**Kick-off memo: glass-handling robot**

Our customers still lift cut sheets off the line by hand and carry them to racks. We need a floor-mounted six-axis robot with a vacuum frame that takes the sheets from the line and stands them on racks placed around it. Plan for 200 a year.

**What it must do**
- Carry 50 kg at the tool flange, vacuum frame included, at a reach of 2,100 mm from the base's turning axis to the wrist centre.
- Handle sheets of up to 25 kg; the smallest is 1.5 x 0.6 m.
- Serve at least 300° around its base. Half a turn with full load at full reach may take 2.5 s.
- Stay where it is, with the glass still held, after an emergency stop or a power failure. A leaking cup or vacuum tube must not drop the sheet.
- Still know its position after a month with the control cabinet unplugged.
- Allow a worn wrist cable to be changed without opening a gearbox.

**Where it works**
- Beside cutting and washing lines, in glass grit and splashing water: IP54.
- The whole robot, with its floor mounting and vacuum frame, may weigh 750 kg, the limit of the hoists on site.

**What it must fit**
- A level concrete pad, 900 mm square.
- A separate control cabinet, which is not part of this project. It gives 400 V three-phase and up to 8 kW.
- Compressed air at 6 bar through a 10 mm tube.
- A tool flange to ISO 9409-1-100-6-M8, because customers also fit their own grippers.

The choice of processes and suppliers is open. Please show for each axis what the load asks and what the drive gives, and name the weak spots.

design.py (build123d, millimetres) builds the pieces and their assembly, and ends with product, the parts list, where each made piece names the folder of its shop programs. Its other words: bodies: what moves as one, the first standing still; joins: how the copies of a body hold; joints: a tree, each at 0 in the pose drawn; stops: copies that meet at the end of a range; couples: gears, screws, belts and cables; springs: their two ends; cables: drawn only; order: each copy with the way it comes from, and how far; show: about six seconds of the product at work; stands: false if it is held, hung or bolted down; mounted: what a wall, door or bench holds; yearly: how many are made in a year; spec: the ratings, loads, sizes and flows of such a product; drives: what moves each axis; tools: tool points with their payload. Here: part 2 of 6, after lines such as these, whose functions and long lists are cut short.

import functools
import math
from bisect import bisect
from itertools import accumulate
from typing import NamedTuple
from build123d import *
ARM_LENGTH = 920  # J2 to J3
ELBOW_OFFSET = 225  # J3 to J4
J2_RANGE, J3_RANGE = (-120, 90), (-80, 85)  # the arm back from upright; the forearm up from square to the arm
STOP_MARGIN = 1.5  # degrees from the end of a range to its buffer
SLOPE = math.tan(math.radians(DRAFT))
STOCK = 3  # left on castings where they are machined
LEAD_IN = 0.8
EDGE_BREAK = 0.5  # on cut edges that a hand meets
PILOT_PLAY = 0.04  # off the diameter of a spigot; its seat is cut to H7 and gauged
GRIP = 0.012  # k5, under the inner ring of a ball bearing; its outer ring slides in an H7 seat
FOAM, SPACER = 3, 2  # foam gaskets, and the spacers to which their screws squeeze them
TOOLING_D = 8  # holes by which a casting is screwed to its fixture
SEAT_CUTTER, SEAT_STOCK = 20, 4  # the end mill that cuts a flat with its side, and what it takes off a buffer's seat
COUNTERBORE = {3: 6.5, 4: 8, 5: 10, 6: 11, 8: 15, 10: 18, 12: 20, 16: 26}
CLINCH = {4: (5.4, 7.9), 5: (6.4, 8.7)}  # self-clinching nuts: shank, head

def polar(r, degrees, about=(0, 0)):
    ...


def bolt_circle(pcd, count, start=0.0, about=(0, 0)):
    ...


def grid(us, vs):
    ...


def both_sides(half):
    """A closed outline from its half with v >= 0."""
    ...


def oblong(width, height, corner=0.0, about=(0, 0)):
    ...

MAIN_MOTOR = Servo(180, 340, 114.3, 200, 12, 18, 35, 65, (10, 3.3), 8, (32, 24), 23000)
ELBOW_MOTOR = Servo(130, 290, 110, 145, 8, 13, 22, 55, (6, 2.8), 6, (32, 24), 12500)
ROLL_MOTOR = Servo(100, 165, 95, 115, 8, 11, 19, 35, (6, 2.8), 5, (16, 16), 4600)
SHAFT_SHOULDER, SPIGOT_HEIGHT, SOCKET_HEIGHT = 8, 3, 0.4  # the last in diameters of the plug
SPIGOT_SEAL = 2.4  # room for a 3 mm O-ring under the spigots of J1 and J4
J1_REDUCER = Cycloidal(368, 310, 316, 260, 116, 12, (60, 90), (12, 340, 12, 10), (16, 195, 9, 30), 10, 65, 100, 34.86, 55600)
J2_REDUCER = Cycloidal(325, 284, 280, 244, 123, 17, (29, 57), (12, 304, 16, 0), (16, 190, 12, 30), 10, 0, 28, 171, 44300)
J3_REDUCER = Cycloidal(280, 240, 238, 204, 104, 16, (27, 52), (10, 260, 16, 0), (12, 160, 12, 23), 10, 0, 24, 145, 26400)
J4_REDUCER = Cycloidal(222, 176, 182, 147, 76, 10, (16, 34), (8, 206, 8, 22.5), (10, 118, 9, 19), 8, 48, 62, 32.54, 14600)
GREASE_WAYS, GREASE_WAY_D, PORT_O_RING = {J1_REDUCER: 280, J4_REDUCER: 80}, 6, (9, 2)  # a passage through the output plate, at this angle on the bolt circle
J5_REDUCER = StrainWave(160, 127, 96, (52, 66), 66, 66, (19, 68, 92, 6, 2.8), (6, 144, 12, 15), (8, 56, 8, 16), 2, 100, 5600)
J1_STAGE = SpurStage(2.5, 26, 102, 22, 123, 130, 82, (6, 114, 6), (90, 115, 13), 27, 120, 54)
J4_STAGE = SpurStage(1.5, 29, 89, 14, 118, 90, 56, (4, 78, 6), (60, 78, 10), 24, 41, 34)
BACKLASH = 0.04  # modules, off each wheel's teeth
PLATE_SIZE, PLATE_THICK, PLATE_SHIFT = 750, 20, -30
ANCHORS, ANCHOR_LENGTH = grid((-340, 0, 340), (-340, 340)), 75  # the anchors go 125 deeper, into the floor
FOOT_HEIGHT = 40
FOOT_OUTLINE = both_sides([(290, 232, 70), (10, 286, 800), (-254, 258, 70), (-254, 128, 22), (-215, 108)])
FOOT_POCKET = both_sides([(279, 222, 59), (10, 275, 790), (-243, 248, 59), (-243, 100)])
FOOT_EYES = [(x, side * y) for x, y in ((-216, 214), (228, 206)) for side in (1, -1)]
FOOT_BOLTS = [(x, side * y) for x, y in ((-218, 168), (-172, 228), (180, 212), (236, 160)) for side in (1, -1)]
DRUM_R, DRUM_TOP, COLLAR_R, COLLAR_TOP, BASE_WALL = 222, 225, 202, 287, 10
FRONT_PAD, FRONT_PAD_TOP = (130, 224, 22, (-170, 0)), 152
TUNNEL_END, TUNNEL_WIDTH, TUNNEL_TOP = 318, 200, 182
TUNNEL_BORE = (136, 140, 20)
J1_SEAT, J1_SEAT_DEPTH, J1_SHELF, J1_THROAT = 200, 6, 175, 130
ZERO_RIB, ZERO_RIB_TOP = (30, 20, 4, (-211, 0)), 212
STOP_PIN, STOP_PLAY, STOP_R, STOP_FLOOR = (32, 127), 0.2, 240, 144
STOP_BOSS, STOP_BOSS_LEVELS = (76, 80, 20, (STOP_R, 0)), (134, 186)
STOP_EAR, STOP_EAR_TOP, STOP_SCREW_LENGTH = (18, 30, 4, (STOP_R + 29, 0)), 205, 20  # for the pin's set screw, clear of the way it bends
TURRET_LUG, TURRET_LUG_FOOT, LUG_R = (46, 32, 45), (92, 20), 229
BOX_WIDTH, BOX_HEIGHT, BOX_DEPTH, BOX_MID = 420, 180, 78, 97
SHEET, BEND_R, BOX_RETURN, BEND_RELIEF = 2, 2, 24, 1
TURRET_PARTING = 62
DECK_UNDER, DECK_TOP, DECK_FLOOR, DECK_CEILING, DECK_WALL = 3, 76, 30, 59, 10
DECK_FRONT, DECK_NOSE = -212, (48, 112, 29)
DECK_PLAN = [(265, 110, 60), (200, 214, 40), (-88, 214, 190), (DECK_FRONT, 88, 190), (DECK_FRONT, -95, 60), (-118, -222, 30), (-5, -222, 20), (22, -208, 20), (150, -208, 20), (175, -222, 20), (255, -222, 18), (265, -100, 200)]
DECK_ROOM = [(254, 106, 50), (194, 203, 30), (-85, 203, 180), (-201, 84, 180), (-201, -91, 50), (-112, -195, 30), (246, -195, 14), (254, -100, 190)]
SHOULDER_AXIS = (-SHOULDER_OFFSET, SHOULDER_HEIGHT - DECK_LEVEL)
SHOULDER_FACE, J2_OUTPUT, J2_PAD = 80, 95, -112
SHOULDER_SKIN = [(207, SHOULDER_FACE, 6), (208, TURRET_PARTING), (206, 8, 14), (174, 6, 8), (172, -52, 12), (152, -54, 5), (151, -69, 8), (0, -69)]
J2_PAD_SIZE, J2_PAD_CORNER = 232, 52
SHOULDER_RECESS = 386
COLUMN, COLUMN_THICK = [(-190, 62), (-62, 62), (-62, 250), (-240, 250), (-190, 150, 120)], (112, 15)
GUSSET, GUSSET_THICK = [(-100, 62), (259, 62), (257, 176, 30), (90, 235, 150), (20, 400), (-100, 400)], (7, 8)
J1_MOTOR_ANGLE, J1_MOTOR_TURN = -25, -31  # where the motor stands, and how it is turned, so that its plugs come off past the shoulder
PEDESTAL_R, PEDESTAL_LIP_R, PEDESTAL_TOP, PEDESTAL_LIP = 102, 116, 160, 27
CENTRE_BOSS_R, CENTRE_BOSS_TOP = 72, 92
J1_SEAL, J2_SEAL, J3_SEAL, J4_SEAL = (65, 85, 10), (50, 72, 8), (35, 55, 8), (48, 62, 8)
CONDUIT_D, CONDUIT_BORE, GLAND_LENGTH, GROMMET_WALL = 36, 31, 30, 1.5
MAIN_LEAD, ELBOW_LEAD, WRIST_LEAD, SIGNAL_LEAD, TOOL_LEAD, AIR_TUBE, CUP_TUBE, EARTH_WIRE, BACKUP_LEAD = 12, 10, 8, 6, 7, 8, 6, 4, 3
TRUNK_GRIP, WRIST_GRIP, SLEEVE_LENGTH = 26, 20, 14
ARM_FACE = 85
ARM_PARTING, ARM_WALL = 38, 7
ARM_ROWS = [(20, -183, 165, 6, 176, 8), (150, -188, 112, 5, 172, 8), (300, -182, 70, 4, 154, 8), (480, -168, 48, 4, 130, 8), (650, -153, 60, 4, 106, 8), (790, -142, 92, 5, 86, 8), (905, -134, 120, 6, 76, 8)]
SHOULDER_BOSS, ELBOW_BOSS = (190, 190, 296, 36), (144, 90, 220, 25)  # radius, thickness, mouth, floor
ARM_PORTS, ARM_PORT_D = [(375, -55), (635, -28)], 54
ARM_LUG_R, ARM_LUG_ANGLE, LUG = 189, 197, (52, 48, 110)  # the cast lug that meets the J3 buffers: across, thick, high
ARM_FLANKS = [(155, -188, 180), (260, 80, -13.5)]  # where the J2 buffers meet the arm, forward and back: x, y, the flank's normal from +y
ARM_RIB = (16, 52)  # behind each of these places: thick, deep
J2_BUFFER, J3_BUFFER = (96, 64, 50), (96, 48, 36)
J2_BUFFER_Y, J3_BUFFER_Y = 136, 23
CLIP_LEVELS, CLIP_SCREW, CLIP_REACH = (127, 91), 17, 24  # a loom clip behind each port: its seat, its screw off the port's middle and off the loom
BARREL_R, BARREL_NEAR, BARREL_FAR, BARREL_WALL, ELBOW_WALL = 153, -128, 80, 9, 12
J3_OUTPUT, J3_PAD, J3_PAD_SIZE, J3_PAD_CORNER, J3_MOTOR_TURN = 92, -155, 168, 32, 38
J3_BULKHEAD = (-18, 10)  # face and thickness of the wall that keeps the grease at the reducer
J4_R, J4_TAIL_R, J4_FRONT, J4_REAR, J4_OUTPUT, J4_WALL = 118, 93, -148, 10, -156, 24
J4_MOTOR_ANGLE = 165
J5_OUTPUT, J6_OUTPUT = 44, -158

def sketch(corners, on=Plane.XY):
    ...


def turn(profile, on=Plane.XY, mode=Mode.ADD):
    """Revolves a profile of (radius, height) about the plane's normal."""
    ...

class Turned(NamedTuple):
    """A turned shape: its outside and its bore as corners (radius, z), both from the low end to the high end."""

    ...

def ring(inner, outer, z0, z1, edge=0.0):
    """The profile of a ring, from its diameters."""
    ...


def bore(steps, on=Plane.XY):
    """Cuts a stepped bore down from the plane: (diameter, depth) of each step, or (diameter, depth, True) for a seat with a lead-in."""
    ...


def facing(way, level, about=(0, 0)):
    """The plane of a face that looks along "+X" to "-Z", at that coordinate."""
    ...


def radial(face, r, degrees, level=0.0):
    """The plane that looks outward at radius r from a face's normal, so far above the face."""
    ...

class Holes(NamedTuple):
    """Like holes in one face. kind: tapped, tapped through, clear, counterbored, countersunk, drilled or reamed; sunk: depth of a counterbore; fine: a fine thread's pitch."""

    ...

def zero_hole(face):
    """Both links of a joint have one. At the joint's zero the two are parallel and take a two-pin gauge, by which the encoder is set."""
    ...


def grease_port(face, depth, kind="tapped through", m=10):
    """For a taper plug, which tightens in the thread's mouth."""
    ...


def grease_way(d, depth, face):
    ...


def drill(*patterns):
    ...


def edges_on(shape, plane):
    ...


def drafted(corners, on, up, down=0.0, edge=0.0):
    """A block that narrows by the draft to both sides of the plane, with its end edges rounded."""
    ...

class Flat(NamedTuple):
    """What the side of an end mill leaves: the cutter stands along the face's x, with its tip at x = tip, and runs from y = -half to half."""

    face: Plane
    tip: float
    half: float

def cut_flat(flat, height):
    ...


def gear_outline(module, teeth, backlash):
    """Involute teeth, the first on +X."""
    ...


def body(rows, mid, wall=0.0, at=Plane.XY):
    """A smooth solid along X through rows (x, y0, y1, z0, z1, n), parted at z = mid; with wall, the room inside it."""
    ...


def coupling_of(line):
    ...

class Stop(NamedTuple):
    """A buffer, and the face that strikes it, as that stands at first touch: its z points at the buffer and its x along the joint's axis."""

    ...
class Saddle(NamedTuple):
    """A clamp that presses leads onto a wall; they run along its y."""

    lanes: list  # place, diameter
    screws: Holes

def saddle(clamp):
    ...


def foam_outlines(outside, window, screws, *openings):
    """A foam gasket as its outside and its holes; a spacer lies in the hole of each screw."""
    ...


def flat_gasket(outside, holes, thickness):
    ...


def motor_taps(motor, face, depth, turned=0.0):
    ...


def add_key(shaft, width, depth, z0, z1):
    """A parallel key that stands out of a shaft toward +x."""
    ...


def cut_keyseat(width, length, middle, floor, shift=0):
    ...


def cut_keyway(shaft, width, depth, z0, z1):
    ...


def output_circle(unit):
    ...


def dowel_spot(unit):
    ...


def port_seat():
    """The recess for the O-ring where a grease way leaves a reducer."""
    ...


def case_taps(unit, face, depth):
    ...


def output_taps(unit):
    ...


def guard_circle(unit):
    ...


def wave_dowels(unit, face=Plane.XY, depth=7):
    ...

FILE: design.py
@functools.cache
def make_flexspline(unit):
    out = (unit.output - PILOT_PLAY) / 2
    with BuildPart() as cup:
        turn([(0, 0), (out, 0, -LEAD_IN), (out, -11.9), (out - 4.1, -11.9), (out - 4.1, -22.1), (out, -22.1), (out, 10 - unit.length), (out - 1.2, 10 - unit.length), (out - 1.2, -26), (0, -26)])
        drill(output_taps(unit), wave_dowels(unit))
    return cup.part


def wave_shaft_tap(unit):
    return Holes("tapped", 5, 12, facing("-Z", -unit.shaft[2]), [(0, 0)])


@functools.cache
def make_wave_generator(unit):
    d, shoulder, end, *key = unit.shaft
    cam = unit.output / 2 - 1.5
    with BuildPart() as generator:
        turn([(0, 24 - unit.length), (cam, 24 - unit.length), (cam, 10 - unit.length), (d / 2 + 3, 10 - unit.length), (d / 2 + 3, -shoulder), (d / 2 - 0.01, -shoulder), (d / 2 - 0.01, -end, -0.6), (0, -end)])
        if unit is J5_REDUCER:
            add_key(d, *key, 4 - end, -shoulder - 2)
            drill(wave_shaft_tap(unit))
        else:
            cut_keyseat(*SHAFT_KEYS[0], J6_OUTPUT)
    return generator.part


# ================================================================ spur stages and guard tubes of J1 and J4
def centre_gear_shape(unit, stage):
    tip, journal, inner = stage.module * (stage.wheel / 2 + 1), (stage.bearing[0] + GRIP) / 2, unit.hollow / 2 + 1.5
    end = stage.bearing_at + stage.bearing[2]
    return Turned([(tip, 0, -0.5), (tip, stage.width, -0.5), (journal + 2, stage.width), (journal + 2, stage.bearing_at), (journal, stage.bearing_at), (journal, end, -LEAD_IN)],
                  [(stage.spigot / 2, 0, -0.5), (stage.spigot / 2, 5), (inner, 5), (inner, end, -0.5)])


def centre_gear_holes(stage):
    size, pcd, count = stage.bolts
    return Holes("counterbored", size, stage.width, facing("+Z", stage.width), bolt_circle(pcd, count), stage.width - (10 if size == 6 else 6))


def puller_holes(stage):
    return Holes("drilled", TOOLING_D, stage.width, facing("+Z", stage.width), bolt_circle(0.8 * stage.module * stage.wheel, 4, 45))


def cut_teeth(stage, teeth, z1):
    tip = stage.module * (teeth / 2 + 1)
    extrude(Face(Wire.make_circle(tip + 5)) - gear_outline(stage.module, teeth, BACKLASH * stage.module), z1, dir=(0, 0, 1), mode=Mode.SUBTRACT)


def centre_gear(unit, stage):
    with BuildPart() as gear:
        turn(centre_gear_shape(unit, stage).profile)
        drill(centre_gear_holes(stage), puller_holes(stage))
        cut_teeth(stage, stage.wheel, stage.width)
    return gear.part


def pinion_seat(stage, motor):
    return Holes("clear", motor.shaft_tap, 8, facing("-Z", stage.pinion_length - (motor.shaft_length - SHAFT_SHOULDER) - 8), [(0, 0)])


def pinion_relief(stage, motor):
    """The groove in which the keyway ends: diameter, from, to."""
    end = stage.pinion_length - round(0.66 * (motor.shaft_length - SHAFT_SHOULDER))
    return motor.shaft + 2 * motor.key[1] + 1.2, end - 4, end


def pinion_shape(stage, motor):
    tip, end, seat = stage.module * (stage.pinion / 2 + 1), stage.pinion_length, pinion_seat(stage, motor)
    head, z = COUNTERBORE[motor.shaft_tap] / 2, seat.face.origin.Z
    return Turned([(tip, 0, -0.5), (tip, stage.width + 2, -0.5), (stage.sleeve / 2, stage.width + 2, 1.5), (stage.sleeve / 2, end, -0.5)],
                  [(head, 0), (head, z), (seat.drill / 2, z), (seat.drill / 2, z + 7), (motor.shaft / 2, z + 7), (motor.shaft / 2, end, -0.5)])


def pinion(stage, motor):
    relief = pinion_relief(stage, motor)
    with BuildPart() as gear:
        turn(pinion_shape(stage, motor).profile)
        turn(ring(0, *relief), mode=Mode.SUBTRACT)
        cut_keyway(motor.shaft, *motor.key, relief[2], stage.pinion_length)
        cut_teeth(stage, stage.pinion, stage.width + 2)
    return gear.part


def make_j1_centre_gear():
    return centre_gear(J1_REDUCER, J1_STAGE)


def make_j4_centre_gear():
    return centre_gear(J4_REDUCER, J4_STAGE)


def make_j1_pinion():
    return pinion(J1_STAGE, MAIN_MOTOR)


def make_j4_pinion():
    return pinion(J4_STAGE, ROLL_MOTOR)


GUARD_TUBES = {J1_REDUCER: (57, 186), J4_REDUCER: (40, 184)}  # bore, length
SEAL_CONE, SEAL_TRACK = (2, 7.5), 26  # a 15 degree lead-in for the lip; the length that is hardened and plunge-ground
GUARD_FLANGE, GUARD_GROOVE = 6, (27, 29.7)  # the groove's O-ring keeps the grease from passing the tube


def guard_tube_shape(unit):
    (inner, length), r = GUARD_TUBES[unit], (unit.hollow - PILOT_PLAY) / 2
    return Turned([(r + 18, -GUARD_FLANGE, -0.5), (r + 18, 0, -0.5), (r, 0), (r, length - SEAL_CONE[1]), (r - SEAL_CONE[0], length)], [(inner / 2, -GUARD_FLANGE, 4), (inner / 2, length, 1.5)])


def guard_o_ring(unit):
    """Bore and cord."""
    return unit.hollow - 3, 2


def guard_holes(unit):
    return Holes("clear", 5, GUARD_FLANGE, facing("-Z", -GUARD_FLANGE), guard_circle(unit))


def guard_tube(unit):
    with BuildPart() as tube:
        turn(guard_tube_shape(unit).profile)
        turn(ring(guard_o_ring(unit)[0], unit.hollow + 1, *GUARD_GROOVE), mode=Mode.SUBTRACT)
        drill(guard_holes(unit))
    return tube.part


def make_j1_guard_tube():
    return guard_tube(J1_REDUCER)


def make_j4_guard_tube():
    return guard_tube(J4_REDUCER)


# ================================================================ floor plate, base and connector box
FOOT_DOWELS = [(0, -255), (0, 255)]
PLATE_OUTLINE = oblong(PLATE_SIZE, PLATE_SIZE, 8, (PLATE_SHIFT, 0))
PLATE_TOP = facing("+Z", PLATE_THICK)
ANCHOR_HOLES = Holes("drilled", 18, PLATE_THICK, facing("+Z", PLATE_THICK, (PLATE_SHIFT, 0)), ANCHORS)
PLATE_TAPS = Holes("tapped through", 16, PLATE_THICK, PLATE_TOP, FOOT_BOLTS)
PLATE_DOWELS = Holes("reamed", 10, PLATE_THICK, PLATE_TOP, FOOT_DOWELS)


def make_floor_plate():
    with BuildPart() as plate:
        extrude(sketch(PLATE_OUTLINE), PLATE_THICK)
        chamfer(edges_on(plate.part, PLATE_TOP), EDGE_BREAK)
        drill(ANCHOR_HOLES, PLATE_TAPS, PLATE_DOWELS)
    return plate.part


FOOT_HOLES = Holes("counterbored", 16, FOOT_HEIGHT, facing("+Z", FOOT_HEIGHT), FOOT_BOLTS, 19)
FOOT_DOWEL_HOLES = Holes("reamed", 10, 15, facing("-Z", 0), FOOT_DOWELS)
FOOT_TOOLING = Holes("drilled", TOOLING_D, FOOT_HEIGHT + STOCK, facing("+Z", FOOT_HEIGHT), grid((-112, 112), (-240, 240)))
FOOT_EYE_TAPS = Holes("tapped", 16, 28, facing("+Z", FOOT_HEIGHT), FOOT_EYES)  # four DIN 580 eyebolts lift the folded robot, or its pedestal
SHELF_TOOLING = Holes("drilled", TOOLING_D, J1_SEAT - J1_SHELF, facing("+Z", J1_SEAT), bolt_circle(336, 6))  # they drain the well too
J1_CARRIER_HOLES = Holes("counterbored", 16, J1_SEAT - J1_SHELF, facing("-Z", J1_SHELF), output_circle(J1_REDUCER), 2)
J1_DOWEL_HOLE = Holes("reamed", J1_REDUCER.dowel, 11, facing("+Z", J1_SEAT), dowel_spot(J1_REDUCER))
STOP_PAD = facing("+Z", STOP_BOSS_LEVELS[1], (STOP_R, 0))
STOP_SOCKET = [(STOP_PIN[0], STOP_BOSS_LEVELS[1] - STOP_FLOOR, True)]
STOP_SET_SCREW = Holes("tapped through", 8, STOP_EAR[0], radial(STOP_PAD, STOP_BOSS[0] / 2, 0, 10), [(0, 0)])
# Grease goes into J1 from below, through the whole reducer, and out at the deck; the same port drains it
J1_DRAIN_ANGLE, J1_DRAIN_R = -GREASE_WAYS[J1_REDUCER], DRUM_R - 3
J1_DRAIN_MOUTH = facing("+Z", J1_SEAT, polar(J1_REDUCER.output_bolts[1] / 2, J1_DRAIN_ANGLE))
J1_DRAIN_PLUG = grease_port(radial(Plane.XY, J1_DRAIN_R, J1_DRAIN_ANGLE, (J1_SEAT + J1_SHELF) / 2), 12, "tapped", 12)
J1_DRAIN = [grease_way(J1_DRAIN_PLUG.drill, J1_DRAIN_R - J1_REDUCER.output_bolts[1] / 2 + 3, J1_DRAIN_PLUG.face), grease_way(GREASE_WAY_D, 12, J1_DRAIN_MOUTH)]
BASE_ZERO = zero_hole(facing("-X", ZERO_RIB[3][0] - ZERO_RIB[0] / 2 + 1, (0, ZERO_RIB_TOP - 14)))
BOX_TAPS = Holes("tapped", 6, 12, facing("+X", TUNNEL_END, (0, BOX_MID)), grid((-83, 83), (-60, 60)))
BASE_EARTH_TAP = Holes("tapped", 5, 12, BOX_TAPS.face, [(80, 0)])
SEAT_RIM_D = 296


@functools.cache
def base_skin():
    under = Plane.XY.offset(-STOCK)
    with BuildPart() as skin:
        add(drafted(FOOT_OUTLINE, under, FOOT_HEIGHT + STOCK, edge=10))
        turn([(0, 10), (DRUM_R + 8, 10), (DRUM_R + 7, FOOT_HEIGHT - 1), (DRUM_R, FOOT_HEIGHT + 3, 8), (DRUM_R - 4, DRUM_TOP, 9), (COLLAR_R, DRUM_TOP, 5), (COLLAR_R - 2, COLLAR_TOP), (0, COLLAR_TOP)])
        add(drafted(oblong(*FRONT_PAD), under, FRONT_PAD_TOP + STOCK, edge=16))
        add(drafted(oblong(220, TUNNEL_WIDTH, 0, (TUNNEL_END - 90, 0)), under, TUNNEL_TOP + STOCK, edge=8))
        add(drafted(oblong(*STOP_BOSS), Plane.XY.offset(TUNNEL_TOP - 10), STOP_BOSS_LEVELS[1] - TUNNEL_TOP + 10))
        add(drafted(oblong(*STOP_EAR), Plane.XY.offset(TUNNEL_TOP - 10), STOP_EAR_TOP - TUNNEL_TOP + 10))
        add(drafted(oblong(*ZERO_RIB), Plane.XY.offset(FRONT_PAD_TOP - 5), ZERO_RIB_TOP - FRONT_PAD_TOP + 5))
        split(bisect_by=facing("-X", TUNNEL_END))
    return skin.part


@functools.cache
def base_room():
    """The inside of the drum, the front pad and the cable tunnel, the pockets under the foot, and the well for the reducer."""
    inner, well, rim, seat = DRUM_R - BASE_WALL, COLLAR_R - BASE_WALL, J1_SEAT + J1_SEAT_DEPTH + STOCK, J1_REDUCER.carrier / 2 - STOCK
    with BuildPart() as room:
        turn([(0, -STOCK), (inner, -STOCK), (inner - 4, J1_SHELF + 10, 22), (132, J1_SHELF + 10, 8), (122, J1_SHELF, 8), (J1_THROAT / 2, J1_SHELF, 4), (J1_THROAT / 2, J1_SEAT + STOCK, 3), (seat, J1_SEAT + STOCK),
              (seat + 1, rim), (SEAT_RIM_D / 2 - 6, rim, 3), (SEAT_RIM_D / 2, J1_SEAT, 5), (well - 2, J1_SEAT, 10), (well, COLLAR_TOP), (0, COLLAR_TOP)])
        add(drafted(oblong(FRONT_PAD[0] - 2 * BASE_WALL, FRONT_PAD[1] - 2 * BASE_WALL, 10, FRONT_PAD[3]), Plane.XY.offset(-STOCK), FRONT_PAD_TOP - BASE_WALL + STOCK, edge=6))
        extrude(sketch(oblong(*TUNNEL_BORE, (0, TUNNEL_TOP / 2)), facing("+X", 150)), TUNNEL_END - 150)
        add(drafted(oblong(130, TUNNEL_WIDTH - 2 * BASE_WALL, 10, (TUNNEL_END - 85, 0)), Plane.XY.offset(BASE_WALL), TUNNEL_TOP - 2 * BASE_WALL, edge=6))
        turn([(0, STOP_BOSS_LEVELS[0]), (30, STOP_BOSS_LEVELS[0], 6), (38, TUNNEL_TOP + 6), (0, TUNNEL_TOP + 6)], facing("+Z", 0, (STOP_R, 0)), Mode.SUBTRACT)
        extrude(sketch(oblong(J1_SEAT - J1_SHELF - 2, 22, 5), J1_DRAIN_PLUG.face), 118 - J1_DRAIN_R, mode=Mode.SUBTRACT)
        with BuildSketch(Plane.XY.offset(-STOCK)):
            add(sketch(FOOT_POCKET))
            Circle(DRUM_R + 2, mode=Mode.SUBTRACT)
            Rectangle(3 * DRUM_R, FRONT_PAD[1] + 24, mode=Mode.SUBTRACT)
            for spots, r in ((FOOT_BOLTS, 23), (FOOT_EYES, 36), (FOOT_DOWELS, 16), (FOOT_TOOLING.spots, 12)):
                with Locations(*spots):
                    Circle(r, mode=Mode.SUBTRACT)
        extrude(amount=FOOT_HEIGHT - 12 + STOCK)
    return room.part


def make_base():
    with BuildPart() as base:
        add(base_skin())
        add(base_room(), mode=Mode.SUBTRACT)
        split(bisect_by=Plane.XY)
        bore(STOP_SOCKET, STOP_PAD)
        bore([(SEAT_RIM_D + 4, STOCK + 1), (J1_REDUCER.carrier, STOCK + 1 + J1_SEAT_DEPTH, True)], facing("+Z", J1_SEAT + J1_SEAT_DEPTH + STOCK + 1))
        bore(port_seat(), J1_DRAIN_MOUTH)
        drill(FOOT_HOLES, FOOT_EYE_TAPS, FOOT_DOWEL_HOLES, FOOT_TOOLING, SHELF_TOOLING, J1_CARRIER_HOLES, J1_DOWEL_HOLE, STOP_SET_SCREW, BOX_TAPS, BASE_EARTH_TAP, *J1_DRAIN, J1_DRAIN_PLUG, BASE_ZERO)
    return base.part


BASE_STOP = Turned([((STOP_PIN[0] - STOP_PLAY) / 2, 0, -1), ((STOP_PIN[0] - STOP_PLAY) / 2, STOP_PIN[1], -1)], [])


def make_base_stop():
    with BuildPart() as pin:
        turn(BASE_STOP.profile)
    return pin.part


# The turret's lug: a dowel takes the blow, and two screws in line with it the tipping moment, 20 kN on one.
LUG_FOOT_OUTLINE, LUG_FINGER_OUTLINE = oblong(TURRET_LUG[0], TURRET_LUG_FOOT[0], 6), oblong(TURRET_LUG[0] - 2, TURRET_LUG[1], 6)
TURRET_LUG_HOLES = Holes("counterbored", 12, TURRET_LUG_FOOT[1], facing("+Z", TURRET_LUG_FOOT[1]), [(0, -32), (0, 32)], 12)
LUG_DOWEL_HOLE = Holes("reamed", 20, 21, facing("-Z", 0), [(0, 0)])


def make_turret_lug():
    with BuildPart() as lug:
        extrude(sketch(LUG_FOOT_OUTLINE), TURRET_LUG_FOOT[1])
        extrude(sketch(LUG_FINGER_OUTLINE), TURRET_LUG[2])
        drill(TURRET_LUG_HOLES, LUG_DOWEL_HOLE)
    return lug.part


# The box lies on its back wall: z = 0 is the face toward the base. It is a channel with two ends welded in all round.
GLAND_THREAD, GLAND_HOLE, GLAND_NECK = 40, 40.5, 12
# Everything that leaves the box is held in its back wall: the trunk by its fitting, the leads of J1 and J2 by a split frame, whose window passes their plugs
ENTRY, ENTRY_AT, ENTRY_SCREWS = (58, 98, 17), (40, -6), grid((-16, 16), (-41.5, 41.5))
ENTRY_WINDOW = oblong(36, 65, 2, ENTRY_AT)  # the cut-out of a 10B connector
BOX_LEADS = {"J1 power": (MAIN_LEAD, (-9, 11)), "J2 power": (MAIN_LEAD, (-9, -11)), "J1 encoder": (SIGNAL_LEAD, (11, 11)), "J2 encoder": (SIGNAL_LEAD, (11, -11))}
TRUNK_HOLE = Holes("drilled", GLAND_HOLE, SHEET, facing("+Z", SHEET), [(-20, -27)])
ENTRY_NUTS = Holes("drilled", CLINCH[4][0], SHEET, facing("+Z", SHEET, ENTRY_AT), ENTRY_SCREWS)
BOX_HOLES = Holes("clear", 6, SHEET, facing("+Z", SHEET), BOX_TAPS.spots)
BOARD_SIZE, BOARD_AT, BOARD_LIFT = (80, 60, 1.6), (132, 0), 8
BOARD_HOLES, BOARD_INPUTS, BOARD_OUTPUTS = grid((-35, 35), (-25, 25)), [(-30, 12), (-30, -12)], [(25, 9 * k - 22.5) for k in range(6)]  # a plug for each cell and each encoder
CELL, CELL_CASE_SCREWS = (26, 50), [(0, -35), (0, 35)]  # ER26500
STANDOFF_HOLES = Holes("drilled", 4.2, SHEET, facing("+Z", SHEET, BOARD_AT), BOARD_HOLES)
EARTH_BAR, EARTH_BAR_AT, EARTH_BAR_SCREWS, EARTH_WAYS = (76, 10, 7), (140, -52), [(-32, 0), (32, 0)], (-18, -6, 6, 18)
EARTH_NUTS = Holes("drilled", CLINCH[4][0], SHEET, facing("+Z", SHEET, EARTH_BAR_AT), EARTH_BAR_SCREWS)
EARTH_WINDOW = oblong(14, 22, 7, (BASE_EARTH_TAP.spots[0][0], 4))
LID_EDGE = 15
LID_SCREWS = [*grid((-130, 0, 130), (LID_EDGE - BOX_HEIGHT / 2, BOX_HEIGHT / 2 - LID_EDGE)), *grid((LID_EDGE - BOX_WIDTH / 2, BOX_WIDTH / 2 - LID_EDGE), (0,))]
CLINCH_HOLES = Holes("drilled", CLINCH[5][0], SHEET, facing("+Z", BOX_DEPTH), LID_SCREWS[:-2])
END_CLINCH_HOLE = CLINCH_HOLES._replace(spots=LID_SCREWS[-1:])


def make_connector_box():
    big, side = SHEET + BEND_R, BOX_HEIGHT / 2
    channel = both_sides([(0, side, big), (BOX_DEPTH, side, big), (BOX_DEPTH, side - BOX_RETURN), (BOX_DEPTH - SHEET, side - BOX_RETURN), (BOX_DEPTH - SHEET, side - SHEET, BEND_R), (SHEET, side - SHEET, BEND_R)])
    with BuildPart() as box:
        extrude(sketch(channel, Plane((0, 0, 0), (0, 0, 1), (1, 0, 0))), BOX_WIDTH / 2, both=True)
        for window in (EARTH_WINDOW, ENTRY_WINDOW):
            extrude(sketch(window), SHEET, mode=Mode.SUBTRACT)
        drill(BOX_HOLES, STANDOFF_HOLES, ENTRY_NUTS, EARTH_NUTS, TRUNK_HOLE, CLINCH_HOLES)
    return box.part


ENTRY_HOLES = Holes("clear", 4, ENTRY[2], facing("+Z", ENTRY[2]), ENTRY_SCREWS)


def make_cable_entry():
    """Two halves that squeeze a slit grommet onto each lead."""
    # Halves and grommets are drawn as one
    with BuildPart() as frame:
        extrude(sketch(oblong(*ENTRY[:2], 4)), ENTRY[2])
        for d, spot in BOX_LEADS.values():
            bore([(d, ENTRY[2])], facing("+Z", ENTRY[2], spot))
        drill(ENTRY_HOLES)
    return frame.part


END_TAB, END_BEND_AT = BOX_HEIGHT / 2 - BOX_RETURN - BEND_RELIEF, BOX_DEPTH - SHEET - BEND_R
END_WALL = [(SHEET, BOX_HEIGHT / 2 - SHEET, BEND_R), (BOX_DEPTH - SHEET, BOX_HEIGHT / 2 - SHEET, BEND_R), (BOX_DEPTH - SHEET, END_TAB + BEND_RELIEF), (END_BEND_AT, END_TAB + BEND_RELIEF)]  # half of it: z, y


@functools.cache
def make_box_end():
    end = BOX_WIDTH / 2
    lip = [(end, END_BEND_AT - 1), (end, BOX_DEPTH, SHEET + BEND_R), (end - BOX_RETURN, BOX_DEPTH), (end - BOX_RETURN, BOX_DEPTH - SHEET), (end - SHEET, BOX_DEPTH - SHEET, BEND_R), (end - SHEET, END_BEND_AT - 1)]
    with BuildPart() as piece:
        extrude(sketch(both_sides(END_WALL), Plane((end - SHEET, 0, 0), (0, 0, 1), (1, 0, 0))), SHEET)
        extrude(sketch(lip, Plane.XZ), END_TAB, both=True)
        drill(END_CLINCH_HOLE)
    return piece.part


def box_gasket_outlines():
    tunnel = (0, TUNNEL_TOP / 2 - BOX_MID)
    return foam_outlines(sketch(oblong(186, 160, 6, tunnel)), sketch(oblong(*TUNNEL_BORE, tunnel)), BOX_TAPS, sketch(EARTH_WINDOW))


def make_box_gasket():
    return flat_gasket(*box_gasket_outlines(), FOAM)


EARTH_BAR_HOLES = Holes("clear", 4, EARTH_BAR[2], facing("+Z", EARTH_BAR[2]), EARTH_BAR_SCREWS)


def make_earth_bar():
    """One screw terminal for each protective conductor."""
    with BuildPart() as bar:
        extrude(sketch(oblong(*EARTH_BAR[:2])), EARTH_BAR[2])
        for x in EARTH_WAYS:
            turn([(0, 0), (2, 0), (2, 2), (3.5, 2), (3.5, 4.5, 1), (0, 4.5)], facing("+Z", EARTH_BAR[2], (x, 0)))
        drill(EARTH_BAR_HOLES, Holes("drilled", 4.2, EARTH_BAR[1], facing("-Y", -EARTH_BAR[1] / 2), grid(EARTH_WAYS, [EARTH_BAR[2] / 2])))
    return bar.part


LID_OUTLINE = oblong(BOX_WIDTH, BOX_HEIGHT, 4)
SOCKET_PLACES, SOCKET_WINDOW, SOCKET_SCREWS = [(-70, -33), (-70, 33)], (112, 36), grid((-65, 65), (-16, 16))  # 24B bulkhead housings
LID_HOLES = Holes("clear", 5, SHEET, facing("+Z", SHEET), LID_SCREWS)
SOCKET_NUTS = Holes("drilled", CLINCH[4][0], SHEET, facing("+Z", SHEET), [(x + u, y + v) for x, y in SOCKET_PLACES for u, v in SOCKET_SCREWS])
AIR_INLET_HOLE = Holes("drilled", 16.5, SHEET, facing("+Z", SHEET), [(50, -52)])
LID_EARTH_NUT = Holes("drilled", CLINCH[4][0], SHEET, facing("-Z", 0), [(50, -52)])
# The cells hang on the inside of a hatch over their board, and are changed with the lid shut and the robot switched on
HATCH_OUTLINE, HATCH_WINDOW, HATCH_SCREWS = (96, 118, 4), (68, 90, 4), grid((-41, 41), (-52, 52))
HATCH_NUTS = Holes("drilled", CLINCH[4][0], SHEET, facing("+Z", SHEET, BOARD_AT), HATCH_SCREWS)
HATCH_HOLES = Holes("clear", 4, SHEET, facing("+Z", SHEET), HATCH_SCREWS)
CELL_CASE_NUTS = Holes("drilled", CLINCH[4][0], SHEET, facing("-Z", 0), CELL_CASE_SCREWS)


def make_connector_lid():
    with BuildPart() as lid:
        extrude(sketch(LID_OUTLINE), SHEET)
        chamfer(edges_on(lid.part, LID_HOLES.face), EDGE_BREAK)
        for place in SOCKET_PLACES:
            extrude(sketch(oblong(*SOCKET_WINDOW, 2, place)), SHEET, mode=Mode.SUBTRACT)
        extrude(sketch(oblong(*HATCH_WINDOW, BOARD_AT)), SHEET, mode=Mode.SUBTRACT)
        drill(LID_HOLES, SOCKET_NUTS, HATCH_NUTS, AIR_INLET_HOLE, LID_EARTH_NUT)
    return lid.part


def make_battery_hatch():
    with BuildPart() as hatch:
        extrude(sketch(oblong(*HATCH_OUTLINE)), SHEET)
        drill(HATCH_HOLES, CELL_CASE_NUTS)
    return hatch.part


def hatch_gasket_outlines():
    return foam_outlines(sketch(oblong(*HATCH_OUTLINE)), sketch(oblong(*HATCH_WINDOW)), HATCH_HOLES)


def make_hatch_gasket():
    return flat_gasket(*hatch_gasket_outlines(), FOAM)


def lid_gasket_outlines():
    return foam_outlines(sketch(oblong(BOX_WIDTH - 6, BOX_HEIGHT - 6, 4)), sketch(oblong(BOX_WIDTH - 2 * BOX_RETURN, BOX_HEIGHT - 2 * BOX_RETURN, 4)), LID_HOLES)


def make_lid_gasket():
    return flat_gasket(*lid_gasket_outlines(), FOAM)


SOCKET_HOLES = Holes("clear", 4, 4, facing("+Z", 4), SOCKET_SCREWS)


@functools.cache
def make_bulkhead_socket():
    with BuildPart() as socket:
        extrude(sketch(oblong(140, 43, 4)), 4)
        extrude(sketch(oblong(120, 43, 5)), 28)
        extrude(sketch(oblong(108, 34, 2)), -18)
        extrude(sketch(oblong(110, 35, 3), Plane.XY.offset(16)), 12, mode=Mode.SUBTRACT)
        with Locations((0, 0, 16)), GridLocations(8.5, 13, 12, 2):
            Cylinder(1.25, 9, align=(Align.CENTER, Align.CENTER, Align.MIN))
        with GridLocations(84, 47, 2, 2), Locations((0, 0, 24)):
            Box(20, 4.2, 30)
        drill(SOCKET_HOLES)
    return socket.part


def make_air_union(tube):
    """A push-in bulkhead union from that size of tube to the trunk's."""
    with BuildPart() as union:
        turn([(AIR_TUBE / 2, -18), (8, -18, -0.8), (8, 0), (11, 0), (11, 6, -1), (8.5, 6), (8.5, 20, -1), (AIR_TUBE / 2, 20)])
        bore([(tube, 20)], facing("+Z", 20))
    return union.part


def make_battery_board():
    with BuildPart() as board:
        extrude(sketch(oblong(*BOARD_SIZE[:2])), BOARD_SIZE[2])
        drill(Holes("drilled", 3.2, BOARD_SIZE[2], facing("+Z", BOARD_SIZE[2]), BOARD_HOLES))
    return board.part


CELL_CASE_HOLES = Holes("clear", 4, 4, facing("+Z", 4), CELL_CASE_SCREWS)
CELL_PITCH = 28


def make_cell_case():
    d, length = CELL
    with BuildPart() as case:
        extrude(sketch(oblong(CELL_PITCH + d + 7, length + 7, 3)), d + 3)
        extrude(sketch(oblong(16, 84, 5)), 4)
        for side in (-1, 1):
            extrude(sketch([(side * CELL_PITCH / 2 + u, v, r) for u, v, r in ((-d / 2 - 0.3, -1, 0), (d / 2 + 0.3, -1, 0), (d / 2 + 0.3, d + 0.3, d / 2), (-d / 2 - 0.3, d + 0.3, d / 2))], Plane.XZ), length / 2 + 0.4, both=True, mode=Mode.SUBTRACT)
            with Locations((side * CELL_PITCH / 2, length / 2, 0)):
                Box(8, 12, d + 10, mode=Mode.SUBTRACT)
        drill(CELL_CASE_HOLES)
    return case.part


# ================================================================ turret
J1_MOTOR_AT = polar(J1_STAGE.centres, J1_MOTOR_ANGLE)
J1_RING_D = 386
J1_CASE_TAPS = case_taps(J1_REDUCER, facing("-Z", 0), 18)
J1_BEARING_AT = J1_STAGE.sun_end - J1_REDUCER.flange_at[1] + J1_STAGE.bearing_at
J1_SEAL_AT = J1_BEARING_AT + J1_STAGE.bearing[2] + 3
J1_BORES = [(J1_REDUCER.pilot, DECK_FLOOR + 1, True)]
J1_CENTRE_BORES = [(J1_STAGE.bearing[1], J1_SEAL_AT - 3 - DECK_CEILING, True), (106, J1_SEAL_AT - DECK_CEILING), (J1_SEAL[1], J1_SEAL_AT + J1_SEAL[2] - DECK_CEILING, True), (68, CENTRE_BOSS_TOP + 3 - DECK_CEILING)]
J1_MOTOR_FACE = facing("+Z", PEDESTAL_TOP, J1_MOTOR_AT)
J1_MOTOR_BORES = [(MAIN_MOTOR.spigot, SPIGOT_HEIGHT + SPIGOT_SEAL, True), (76, PEDESTAL_LIP + 2)]
J1_MOTOR_TAPS = motor_taps(MAIN_MOTOR, J1_MOTOR_FACE, 15, J1_MOTOR_TURN)
J2_CASE_FACE = facing("+Y", J2_OUTPUT - J2_REDUCER.flange_at[1], SHOULDER_AXIS)
J2_LAND, J2_RING_D = 34, 332
J2_BORES = [(J2_REDUCER.pilot, J2_LAND + 1, True)]
J2_CASE_TAPS = case_taps(J2_REDUCER, J2_CASE_FACE, 20)
J2_MOTOR_FACE = facing("-Y", J2_PAD, SHOULDER_AXIS)
J2_MOTOR_BORES = [(MAIN_MOTOR.spigot, 4, True), (J2_SEAL[1], 10 + J2_SEAL[2], True), (60, 27)]
J2_MOTOR_TAPS = motor_taps(MAIN_MOTOR, J2_MOTOR_FACE, 16)
DECK_LUG_TAPS = Holes("tapped through", 12, DECK_NOSE[2], facing("-Z", DECK_UNDER, (-LUG_R, 0)), TURRET_LUG_HOLES.spots)
DECK_LUG_DOWEL = LUG_DOWEL_HOLE._replace(face=DECK_LUG_TAPS.face)
FORK_TAPS = [Holes("tapped", 12, 16, facing("-Y", -222), grid((-92, -32, 205), [36])),  # for a transport bracket on each side
             Holes("tapped", 12, 16, facing("+Y", 214), grid((5, 65, 125), [-36]))]
DECK_TOOLING = Holes("drilled", TOOLING_D, DECK_TOP, facing("-Z", DECK_UNDER), [(-62, 204), (236, 202), (120, 197), (150, -198), (20, -202)])

WEB_TOOLING = Holes("drilled", TOOLING_D, sum(GUSSET_THICK), facing("-Y", TURRET_PARTING - GUSSET_THICK[0]), [(-30, 120), (20, 240), (200, 180)])
HOLDER_SCREWS = [(-9.5, 0), (9.5, 0)]
HOLDER_TAPS = [Holes("tapped", 6, 10, facing(way, side * DECK_NOSE[1] / 2, (x, 12)), HOLDER_SCREWS) for way, side, x in (("-Y", -1, -236), ("+Y", 1, -231))]
LEAD_CLAMP = Saddle([(-18, SIGNAL_LEAD), (-7, MAIN_LEAD), (7, MAIN_LEAD), (18, SIGNAL_LEAD)], Holes("clear", 5, 16, facing("+Z", 16), [(-28, 0), (28, 0)]))
LEAD_PAD, LEAD_PAD_FACE = (76, 22, 6), 28
LEAD_CLAMP_TAPS = Holes("tapped", 5, 11, facing("-Y", LEAD_PAD_FACE, (-14, 158)), LEAD_CLAMP.screws.spots)
TURRET_ZEROS = [zero_hole(facing("-X", DECK_FRONT - DECK_NOSE[0], (0, 17))), zero_hole(radial(facing("+Y", 0, SHOULDER_AXIS), 208, 180, 68))]
J1_PLUG = grease_port(facing("-Y", -208, (90, 48)), 14)  # the overflow, at the level of the centre gear
J2_PLUGS = grease_port(J2_MOTOR_FACE, 28)._replace(spots=[(0, -100), (0, 100)])
MOTOR_SEAT_D, J2_PAD_FACING = 244, 286
ARM_PLANE = Plane((0, ARM_FACE, 0), (0, 0, 1), (0, 1, 0))  # the arm's inner face, when it stands upright on the origin


def arm_face(lean, x, y, normal, level):
    """A face of the leaning arm that runs along the joint's axis, at that y of the robot."""
    return Rot(0, lean, 0) * ARM_PLANE.location * Pos(x, y) * Rot(0, 0, normal) * Plane((0, 0, level - ARM_FACE), (0, 0, 1), (0, 1, 0)).location


# The J2 buffers stand on the far side of the deck, the forward one on a block and the rear one on a post
J2_STOPS = [Stop(J2_BUFFER, Pos(SHOULDER_AXIS[0], 0, SHOULDER_AXIS[1]) * arm_face(end + way * STOP_MARGIN, *flank, J2_BUFFER_Y)) for end, way, flank in zip(J2_RANGE, (-1, 1), ARM_FLANKS)]
J2_STOP_HEAD, J2_STOP_END = J2_BUFFER[1] / 2 + 4, J2_BUFFER_Y + J2_BUFFER[0] / 2 + 2
J2_STOP_OUTLINES = [both_sides([(-SEAT_STOCK, J2_STOP_HEAD, 6), (58, J2_STOP_HEAD, 12)]), both_sides([(-SEAT_STOCK, J2_STOP_HEAD, 6), (26, J2_STOP_HEAD, 6), (40, 12, 20), (190, 12)])]


def roof(ridge):
    """A top face, seen along x, that falls by one degree to both sides of the parting."""
    return [(-300, -80), (300, -80), (300, ridge - 0.018 * (300 - TURRET_PARTING)), (TURRET_PARTING, ridge), (-300, ridge - 0.018 * (300 + TURRET_PARTING))]


def upright_boss(about, r, z0, z1):
    """A round boss on the deck that runs back to the parting, drafted toward it."""
    (x, y), rise = about, 0.018 * (TURRET_PARTING - about[1] + r)
    with BuildPart() as boss:
        extrude(sketch([(x + r + 3, TURRET_PARTING), (x - r - 3, TURRET_PARTING), (x - r + 3, y - r, r - 4), (x + r - 3, y - r, r - 4)], Plane.XY.offset(z0 - 10)), z1 - z0 + 20)
        extrude(sketch([(TURRET_PARTING + 1, z0 - rise), (TURRET_PARTING + 1, z1 + rise), (y - r - 1, z1), (y - r - 1, z0)], Plane.YZ), 400, both=True, mode=Mode.INTERSECT)
    return boss.part


@functools.cache
def turret_skin():
    parting = Plane.XZ.offset(-TURRET_PARTING)
    with BuildPart() as skin:
        extrude(sketch(DECK_PLAN, Plane.XY.offset(DECK_UNDER)), DECK_TOP)
        extrude(sketch(roof(DECK_TOP), Plane.YZ), 400, both=True, mode=Mode.INTERSECT)
        fillet([e for e in skin.edges() if e.bounding_box().min.Z > DECK_TOP - 10 and abs(e.center().Y - TURRET_PARTING) > 0.01], 6)
        extrude(sketch(oblong(2 * DECK_NOSE[0], DECK_NOSE[1], 6, (DECK_FRONT, 0)), Plane.XY.offset(DECK_UNDER)), DECK_NOSE[2])
        turn(ring(0, J1_RING_D, -STOCK, DECK_UNDER + 1))
        turn([(0, SHOULDER_FACE), *SHOULDER_SKIN], facing("+Y", 0, SHOULDER_AXIS))
        add(drafted(oblong(J2_PAD_SIZE, J2_PAD_SIZE, J2_PAD_CORNER), J2_MOTOR_FACE.offset(-46), 46 + STOCK, edge=6))
        add(drafted(COLUMN, parting, *COLUMN_THICK))
        add(drafted(GUSSET, parting, *GUSSET_THICK))
        add(drafted(oblong(*LEAD_PAD), LEAD_CLAMP_TAPS.face.offset(LEAD_PAD_FACE - TURRET_PARTING), TURRET_PARTING - LEAD_PAD_FACE))
        add(upright_boss(J1_MOTOR_AT, PEDESTAL_R, 45, PEDESTAL_TOP - 12))
        add(upright_boss(J1_MOTOR_AT, PEDESTAL_LIP_R, PEDESTAL_TOP - PEDESTAL_LIP, PEDESTAL_TOP + 1.5))
        add(upright_boss((0, 0), CENTRE_BOSS_R, 55, CENTRE_BOSS_TOP - 3))
        for stop, corners in zip(J2_STOPS, J2_STOP_OUTLINES):
            add(drafted(stop.outline(*((u, w, *r) for w, u, *r in corners)), parting, 0, J2_STOP_END - TURRET_PARTING))
    return skin.part


@functools.cache
def deck_room():
    """The J1 gear case, with the inside of the pedestal and of the column."""
    with BuildPart() as room:
        low, high, (x, y) = DECK_UNDER + DECK_WALL, DECK_CEILING + 3, J1_MOTOR_AT
        extrude(sketch(DECK_ROOM, Plane.XY.offset(low)), high - low)
        fillet([e for z in (low, high) for e in edges_on(room.part, Plane.XY.offset(z))], 5)
        turn([(0, 0), (188, 0), (182, DECK_FLOOR, 5), (0, DECK_FLOOR)], mode=Mode.SUBTRACT)
        turn([(0, DECK_CEILING), (CENTRE_BOSS_R, DECK_CEILING), (CENTRE_BOSS_R + 8, high + 1), (0, high + 1)], mode=Mode.SUBTRACT)
        turn([(0, -STOCK), (J1_REDUCER.pilot / 2 - STOCK, -STOCK), (J1_REDUCER.pilot / 2 - STOCK - 1, DECK_FLOOR + 6), (0, DECK_FLOOR + 6)])
        pedestal = [(x + 92, TURRET_PARTING - 12, 14), (x - 58, TURRET_PARTING - 12, 14), (x - 62, y + 40, 30), (x - 92, y + 20, 30), (x - 92, y - 92, 88), (x + 92, y - 92, 88)]
        add(drafted(pedestal, Plane.XY.offset(DECK_FLOOR + 6), PEDESTAL_TOP - PEDESTAL_LIP - DECK_FLOOR - 6, edge=6))
        add(drafted(oblong(60, 112, 12, (x - 61, -7)), Plane.XY.offset(CENTRE_BOSS_TOP + 2), PEDESTAL_TOP - PEDESTAL_LIP - CENTRE_BOSS_TOP - 4, edge=6))
        with BuildPart():
            add(drafted(oblong(98, 106, 12, (-131, 13)), Plane.XY.offset(DECK_FLOOR + 6), 190, edge=8))
            turn([(0, -60), (176, -60), (176, -7, 6), (208, -7, 10), (208, 90), (0, 90)], facing("+Y", 0, SHOULDER_AXIS), Mode.SUBTRACT)
        extrude(sketch(oblong(84, DECK_NOSE[1], 0, (DECK_FRONT, 0))), DECK_FLOOR, mode=Mode.SUBTRACT)
        with Locations(*(DECK_TOOLING.face.from_local_coords(spot) for spot in DECK_TOOLING.spots)):
            Cylinder(13, 2 * DECK_TOP, mode=Mode.SUBTRACT)
        for seat in FORK_TAPS[1].seats:
            turn([(0, -28), (12, -28, 4), (14, 0), (0, 0)], Plane(seat), Mode.SUBTRACT)
    return room.part


@functools.cache
def shoulder_room():
    """The J2 gear case, and the recess round the reducer's flange."""
    shelf, pilot = J2_CASE_FACE.origin.Y, J2_REDUCER.pilot / 2 - STOCK
    with BuildPart() as room:
        turn([(0, SHOULDER_FACE), (SHOULDER_RECESS / 2 + 4, SHOULDER_FACE), (SHOULDER_RECESS / 2 + 3, shelf - 20, 8), (J2_RING_D / 2 + 2, shelf - 20, 5), (J2_RING_D / 2 - 2, shelf + STOCK), (pilot, shelf + STOCK), (pilot, shelf - J2_LAND),
              (164, shelf - J2_LAND, 6), (163, -43, 8), (143, -43, 5), (142, -60, 5), (108, -60, 5), (107.5, J2_PAD + 26, 8), (26, J2_PAD + 26), (26, J2_PAD - STOCK), (0, J2_PAD - STOCK)], facing("+Y", 0, SHOULDER_AXIS))
    return room.part


def make_turret():
    with BuildPart() as turret:
        add(turret_skin())
        add([deck_room(), shoulder_room()], mode=Mode.SUBTRACT)
        split(bisect_by=Plane.XY)
        for face, d in ((J1_MOTOR_FACE, MOTOR_SEAT_D), (J2_CASE_FACE, J2_RING_D + 2), (J2_MOTOR_FACE, J2_PAD_FACING)):
            turn(ring(0, d, 0, 8), face, Mode.SUBTRACT)
        bore(J1_BORES, facing("-Z", 0))
        bore(J1_CENTRE_BORES, facing("-Z", DECK_CEILING))
        bore(J1_MOTOR_BORES, J1_MOTOR_FACE)
        bore(J2_BORES, J2_CASE_FACE)
        bore(J2_MOTOR_BORES, J2_MOTOR_FACE)
        for stop in J2_STOPS:
            cut_flat(stop.flat, J2_BUFFER[0] + 8)
            drill(stop.taps)
        drill(J1_CASE_TAPS, J1_MOTOR_TAPS, J2_CASE_TAPS, J2_MOTOR_TAPS, DECK_LUG_TAPS, DECK_LUG_DOWEL, *FORK_TAPS, DECK_TOOLING, WEB_TOOLING, *HOLDER_TAPS, LEAD_CLAMP_TAPS, J1_PLUG, J2_PLUGS, *TURRET_ZEROS)
    return turret.part


HOLDER_THICK, HOLDER_EYE, HOLDER_WALL, HOLDER_EARS, HOLDER_GAP = 30, 42, 5, 16, 1  # the eye stands so far above the screws
HOLDER_PINCH = Holes("clear", 5, HOLDER_EARS, facing("+X", HOLDER_EARS / 2), [(HOLDER_EYE + CONDUIT_D / 2 + HOLDER_WALL + 7, HOLDER_THICK / 2)])


@functools.cache
def make_conduit_holder():
    """One of two like halves, each screwed to the deck. A screw over the eye draws them shut on the end of a conduit, and on a sleeve that grips the trunk itself."""
    eye, top, socket = facing("+Z", 0, (0, HOLDER_EYE)), HOLDER_PINCH.spots[0][0] + 6, (HOLDER_THICK - SLEEVE_LENGTH) / 2
    with BuildPart() as holder:
        extrude(sketch(oblong(38, 16, 4, (0, -1))), HOLDER_THICK)
        turn(ring(0, CONDUIT_D + 2 * HOLDER_WALL, 0, HOLDER_THICK), eye)
        extrude(sketch(oblong(HOLDER_EARS, top, 1, (0, top / 2))), HOLDER_THICK)
        bore([(CONDUIT_D, socket), (CONDUIT_BORE, socket + SLEEVE_LENGTH), (CONDUIT_D, HOLDER_THICK)], eye.offset(HOLDER_THICK))
        drill(Holes("clear", 6, HOLDER_THICK, facing("+Z", HOLDER_THICK), HOLDER_SCREWS), HOLDER_PINCH)
        split(bisect_by=facing("+X", HOLDER_GAP / 2))
    return holder.part


def make_lead_clamp():
    return saddle(LEAD_CLAMP)


# ================================================================ lower arm
ARM_ENDS = [(0, SHOULDER_BOSS, J2_REDUCER, J2_OUTPUT - ARM_FACE), (ARM_LENGTH, ELBOW_BOSS, J3_REDUCER, J3_OUTPUT - ARM_FACE)]  # x, boss, reducer, depth of its recess
ARM_BOLT_HOLES = [Holes("counterbored", unit.output_bolts[0], boss[3] - recess, facing("+Z", boss[3], (x, 0)), output_circle(unit), 2) for x, boss, unit, recess in ARM_ENDS]
ARM_DOWEL_HOLES = [Holes("reamed", unit.dowel, 11, facing("-Z", recess, (x, 0)), dowel_spot(unit)) for x, boss, unit, recess in ARM_ENDS]
ARM_TOOLING = [Holes("drilled", TOOLING_D, boss[3], facing("+Z", boss[3], (x, 0)), bolt_circle(0.34 * unit.carrier, 3)) for x, boss, unit, recess in ARM_ENDS]
ARM_COVER_TAPS = [Holes("tapped", 5, 8, facing("+Z", boss[1], (x, 0)), bolt_circle(boss[2] + 20, 6, 30)) for x, boss, unit, recess in ARM_ENDS]
ARM_LUG = Pos(ARM_LENGTH, 0) * Rot(0, 0, ARM_LUG_ANGLE) * Pos(ARM_LUG_R, 0)
ARM_LUG_PAD, ARM_LUG_WEB = oblong(88, LUG[1] + 12, 8, (-12, 0)), oblong(18, 130, 8, (0, 37))  # inside the arm, behind the lug
ARM_EYE_FLAT = Flat(Plane((ARM_LENGTH + ELBOW_BOSS[0] - 2, 0, 58), (0, 0, 1), (1, 0, 0)), -16, 26)
ARM_EYE_TAP = Holes("tapped", 12, 21, ARM_EYE_FLAT.face, [(0, 0)])  # for the eyebolt by which the arm is hoisted upright
PANEL_FACE = Plane((ARM_LENGTH - 28, 0, ELBOW_BOSS[3]), (0, 1, 0), (1, 0, 0))  # the back of the coupling panel in the elbow's boss
PANEL_SCREWS = grid((-16, 16), [15])
PANEL_TAPS = Holes("tapped through", 5, 12, facing("+Z", ELBOW_BOSS[3]), [tuple(PANEL_FACE.from_local_coords((x, 0, z)))[:2] for x, z in PANEL_SCREWS])
PORT_FACE = 2
CLIP_TAPS = [Holes("tapped", 6, 9.5, facing("-Z", z, (x, y + CLIP_SCREW)), [(0, 0)]) for (x, y), z in zip(ARM_PORTS, CLIP_LEVELS)]
ARM_ZEROS = [zero_hole(radial(facing("+Z", 0, (x, 0)), boss[0], angle, 11)) for (x, boss, _, _), angle in zip(ARM_ENDS, (270, 45))]
ARM_EARTH_TAP = Holes("tapped", 5, 11, facing("+Z", SHOULDER_BOSS[3]), [(-62, 0)])


@functools.cache
def arm_skin():
    with BuildPart() as skin:
        add(body(ARM_ROWS, ARM_PARTING))
        for x, (r, thick, _, _), unit, recess in ARM_ENDS:
            top = r - (thick - ARM_PARTING) * SLOPE
            turn([(0, -STOCK), (r - 1.1, -STOCK, 8), (r, ARM_PARTING), (top, thick + STOCK, 0.1 * r), (0, thick + STOCK)], facing("+Z", 0, (x, 0)))
            seat, relief = unit.carrier / 2 - STOCK, 0.27 * unit.carrier
            turn([(0, -STOCK), (seat + 1, -STOCK), (seat, recess - STOCK), (relief + 5, recess - STOCK), (relief, recess + 6, 4), (0, recess + 6)], facing("+Z", 0, (x, 0)), Mode.SUBTRACT)
        add(ARM_LUG * drafted(oblong(*LUG[:2], 8), Plane.XY.offset(10), 0, 10 + LUG[2], edge=4))
        for port in ARM_PORTS:
            turn([(0, PORT_FACE), (ARM_PORT_D / 2 + 7, PORT_FACE), (ARM_PORT_D / 2 + 14, 11), (0, 11)], facing("+Z", 0, port))
    return skin.part


@functools.cache
def arm_room():
    """One cable way from boss to boss, open at both mouths and both ports."""
    with BuildPart() as room:
        add(body(ARM_ROWS, ARM_PARTING, ARM_WALL))
        for x, (r, thick, mouth, floor), unit, _ in ARM_ENDS:
            on = facing("+Z", 0, (x, 0))
            hub, web = unit.carrier / 2 + 6, 16
            turn([(0, -1), (r + 14, -1), (r - 4, web), (0, web)], on, Mode.SUBTRACT)
            turn([(0, web + 2), (r - 8, web + 2, 8), (r - 8 - (thick - floor) * SLOPE, thick - 15, 12), (mouth / 2, thick - 15, 3), (mouth / 2, thick + STOCK), (0, thick + STOCK)], on)
            turn([(0, -1), (hub + 6, -1), (hub - 4, floor, 5), (0, floor)], on, Mode.SUBTRACT)
        add([ARM_LUG * drafted(ARM_LUG_PAD, Plane.XY, 27, edge=5), ARM_LUG * drafted(ARM_LUG_WEB, Plane.XY, ELBOW_BOSS[1] + 10)], mode=Mode.SUBTRACT)
        for x, y, _ in ARM_FLANKS:
            extrude(sketch(oblong(ARM_RIB[0], 2 * ARM_RIB[1], 6, (x, y))), SHOULDER_BOSS[1], mode=Mode.SUBTRACT)
        add(drafted(oblong(28, 28, 8), ARM_EYE_TAP.face, 0, 31, edge=4), mode=Mode.SUBTRACT)
        for tap in CLIP_TAPS:
            turn([(0, 0), (9, 0, 1), (13, -20), (0, -20)], tap.face, Mode.SUBTRACT)
        for port in ARM_PORTS:
            turn(ring(0, ARM_PORT_D, PORT_FACE, 30), facing("+Z", 0, port))
    return room.part


def make_lower_arm():
    with BuildPart() as arm:
        add(arm_skin())
        add(arm_room(), mode=Mode.SUBTRACT)
        for x, (r, thick, _, _), unit, recess in ARM_ENDS:
            turn(ring(0, 2 * r, -2 * STOCK, 0), facing("+Z", 0, (x, 0)), Mode.SUBTRACT)
            turn(ring(0, 2 * r, thick, thick + 2 * STOCK), facing("+Z", 0, (x, 0)), Mode.SUBTRACT)
            bore([(unit.carrier, recess, True)], facing("-Z", 0, (x, 0)))
        cut_flat(ARM_EYE_FLAT, ELBOW_BOSS[1])
        drill(*ARM_BOLT_HOLES, *ARM_DOWEL_HOLES, *ARM_TOOLING, *ARM_COVER_TAPS, ARM_EYE_TAP, PANEL_TAPS, ARM_EARTH_TAP, *CLIP_TAPS, *ARM_ZEROS)
    return arm.part


# The coupling panel: x across the arm, y up from the boss's floor, its foot toward +z. Each line's place on it
PANEL_PLACES = {"J3 power": (68, 25), "J3 encoder": (46, 25), "J4 power": (57, 45), "J4 encoder": (90, 25), "tool signals": (79, 45),
                "air": (-68, 25), "J5 power": (-57, 45), "J5 encoder": (-46, 25), "J6 power": (-79, 45), "J6 encoder": (-90, 25)}
PANEL_WIDE, PANEL_LEVELS, PANEL_FOOT = 202, (12, 56), (52, 24)
PANEL_HOLES = [Holes("drilled", (16 if line == "air" else coupling_of(line)[0]) + 0.3, SHEET, facing("+Z", SHEET), [spot]) for line, spot in PANEL_PLACES.items()]
PANEL_FOOT_HOLES = Holes("clear", 5, SHEET, facing("+Y", SHEET), [(x, -z) for x, z in PANEL_SCREWS])


def panel_outline(end):
    """The upright, with its neck down to y = end."""
    (low, high), half, neck = PANEL_LEVELS, PANEL_WIDE / 2, PANEL_FOOT[0] / 2
    return [(side * u, v, r) for side in (1, -1) for u, v, r in [(neck, end, 0), (neck, low, 3), (half, low, 4), (half, high, 12)][::side]]


def make_coupling_panel():
    big = SHEET + BEND_R
    with BuildPart() as panel:
        extrude(sketch(panel_outline(big)), SHEET)
        extrude(sketch([(big + 1, 0), (big + 1, SHEET), (SHEET, SHEET, BEND_R), (SHEET, PANEL_FOOT[1]), (0, PANEL_FOOT[1]), (0, 0, big)], Plane.YZ), PANEL_FOOT[0] / 2, both=True)
        drill(*PANEL_HOLES, PANEL_FOOT_HOLES)
    return panel.part


def arm_cover_holes(end):
    return Holes("clear", 5, SHEET, facing("+Z", SHEET), ARM_COVER_TAPS[end].spots)


def arm_cover_d(end):
    return ARM_ENDS[end][1][2] + 36


def arm_cover(end, edge=0.0):
    # The conduit enters on the joint's axis, so that the joint only twists it
    with BuildPart() as cover:
        turn([(GLAND_HOLE / 2, 0), (arm_cover_d(end) / 2, 0), (arm_cover_d(end) / 2, SHEET, -edge), (GLAND_HOLE / 2, SHEET)])
        drill(arm_cover_holes(end))
    return cover.part


def make_shoulder_cover():
    return arm_cover(0, EDGE_BREAK)


def make_elbow_cover():
    return arm_cover(1)


def arm_gasket_outlines(end):
    return foam_outlines(*(Face(Wire.make_circle(d / 2)) for d in (arm_cover_d(end), ARM_ENDS[end][1][2])), ARM_COVER_TAPS[end])


def make_shoulder_gasket():
    return flat_gasket(*arm_gasket_outlines(0), FOAM)


def make_elbow_gasket():
    return flat_gasket(*arm_gasket_outlines(1), FOAM)


@functools.cache
def make_port_plug():
    """Its bead snaps behind the cast wall."""
    r = ARM_PORT_D / 2
    with BuildPart() as plug:
        turn([(0, 1.5), (r + 4, 1.5, 1), (r + 4, 0), (r + 0.2, 0), (r + 0.2, -9), (r + 1.5, -10.5), (r + 1.5, -11.5), (r - 1, -15), (r - 4, -15), (r - 4, -1), (0, -1)])
    return plug.part


# ================================================================ elbow housing
J4_AXIS = (0, ELBOW_OFFSET)
J4_MOTOR_AT = polar(J4_STAGE.centres, J4_MOTOR_ANGLE, J4_AXIS)
J3_FAR_FACE, J3_MOTOR_FACE = facing("+Y", BARREL_FAR), facing("-Y", J3_PAD)
J3_SHELF, J3_LAND = J3_OUTPUT - J3_REDUCER.flange_at[1], 32
J3_BORES = [(J3_REDUCER.outside + 4, BARREL_FAR - J3_SHELF), (J3_REDUCER.pilot, BARREL_FAR - J3_SHELF + J3_LAND + 1, True)]
J3_CASE_TAPS = case_taps(J3_REDUCER, facing("+Y", J3_SHELF), 23)
J3_MOTOR_BORES, J3_MOTOR_MOUTH = [(ELBOW_MOTOR.spigot, 4, True)], 90
J3_SEAL_FACE, J3_SEAL_BORES = facing("+Y", J3_BULKHEAD[0]), [(J3_SEAL[1], J3_SEAL[2] + 1, True)]
J3_MOTOR_TAPS = motor_taps(ELBOW_MOTOR, J3_MOTOR_FACE, 19, -J3_MOTOR_TURN)
J4_FRONT_FACE, J4_REAR_FACE, J4_MOTOR_FACE = facing("-X", J4_FRONT, J4_AXIS), facing("+X", J4_REAR, J4_AXIS), facing("+X", J4_REAR, J4_MOTOR_AT)
J4_SHELF, J4_LAND = J4_OUTPUT + J4_REDUCER.flange_at[1], 28
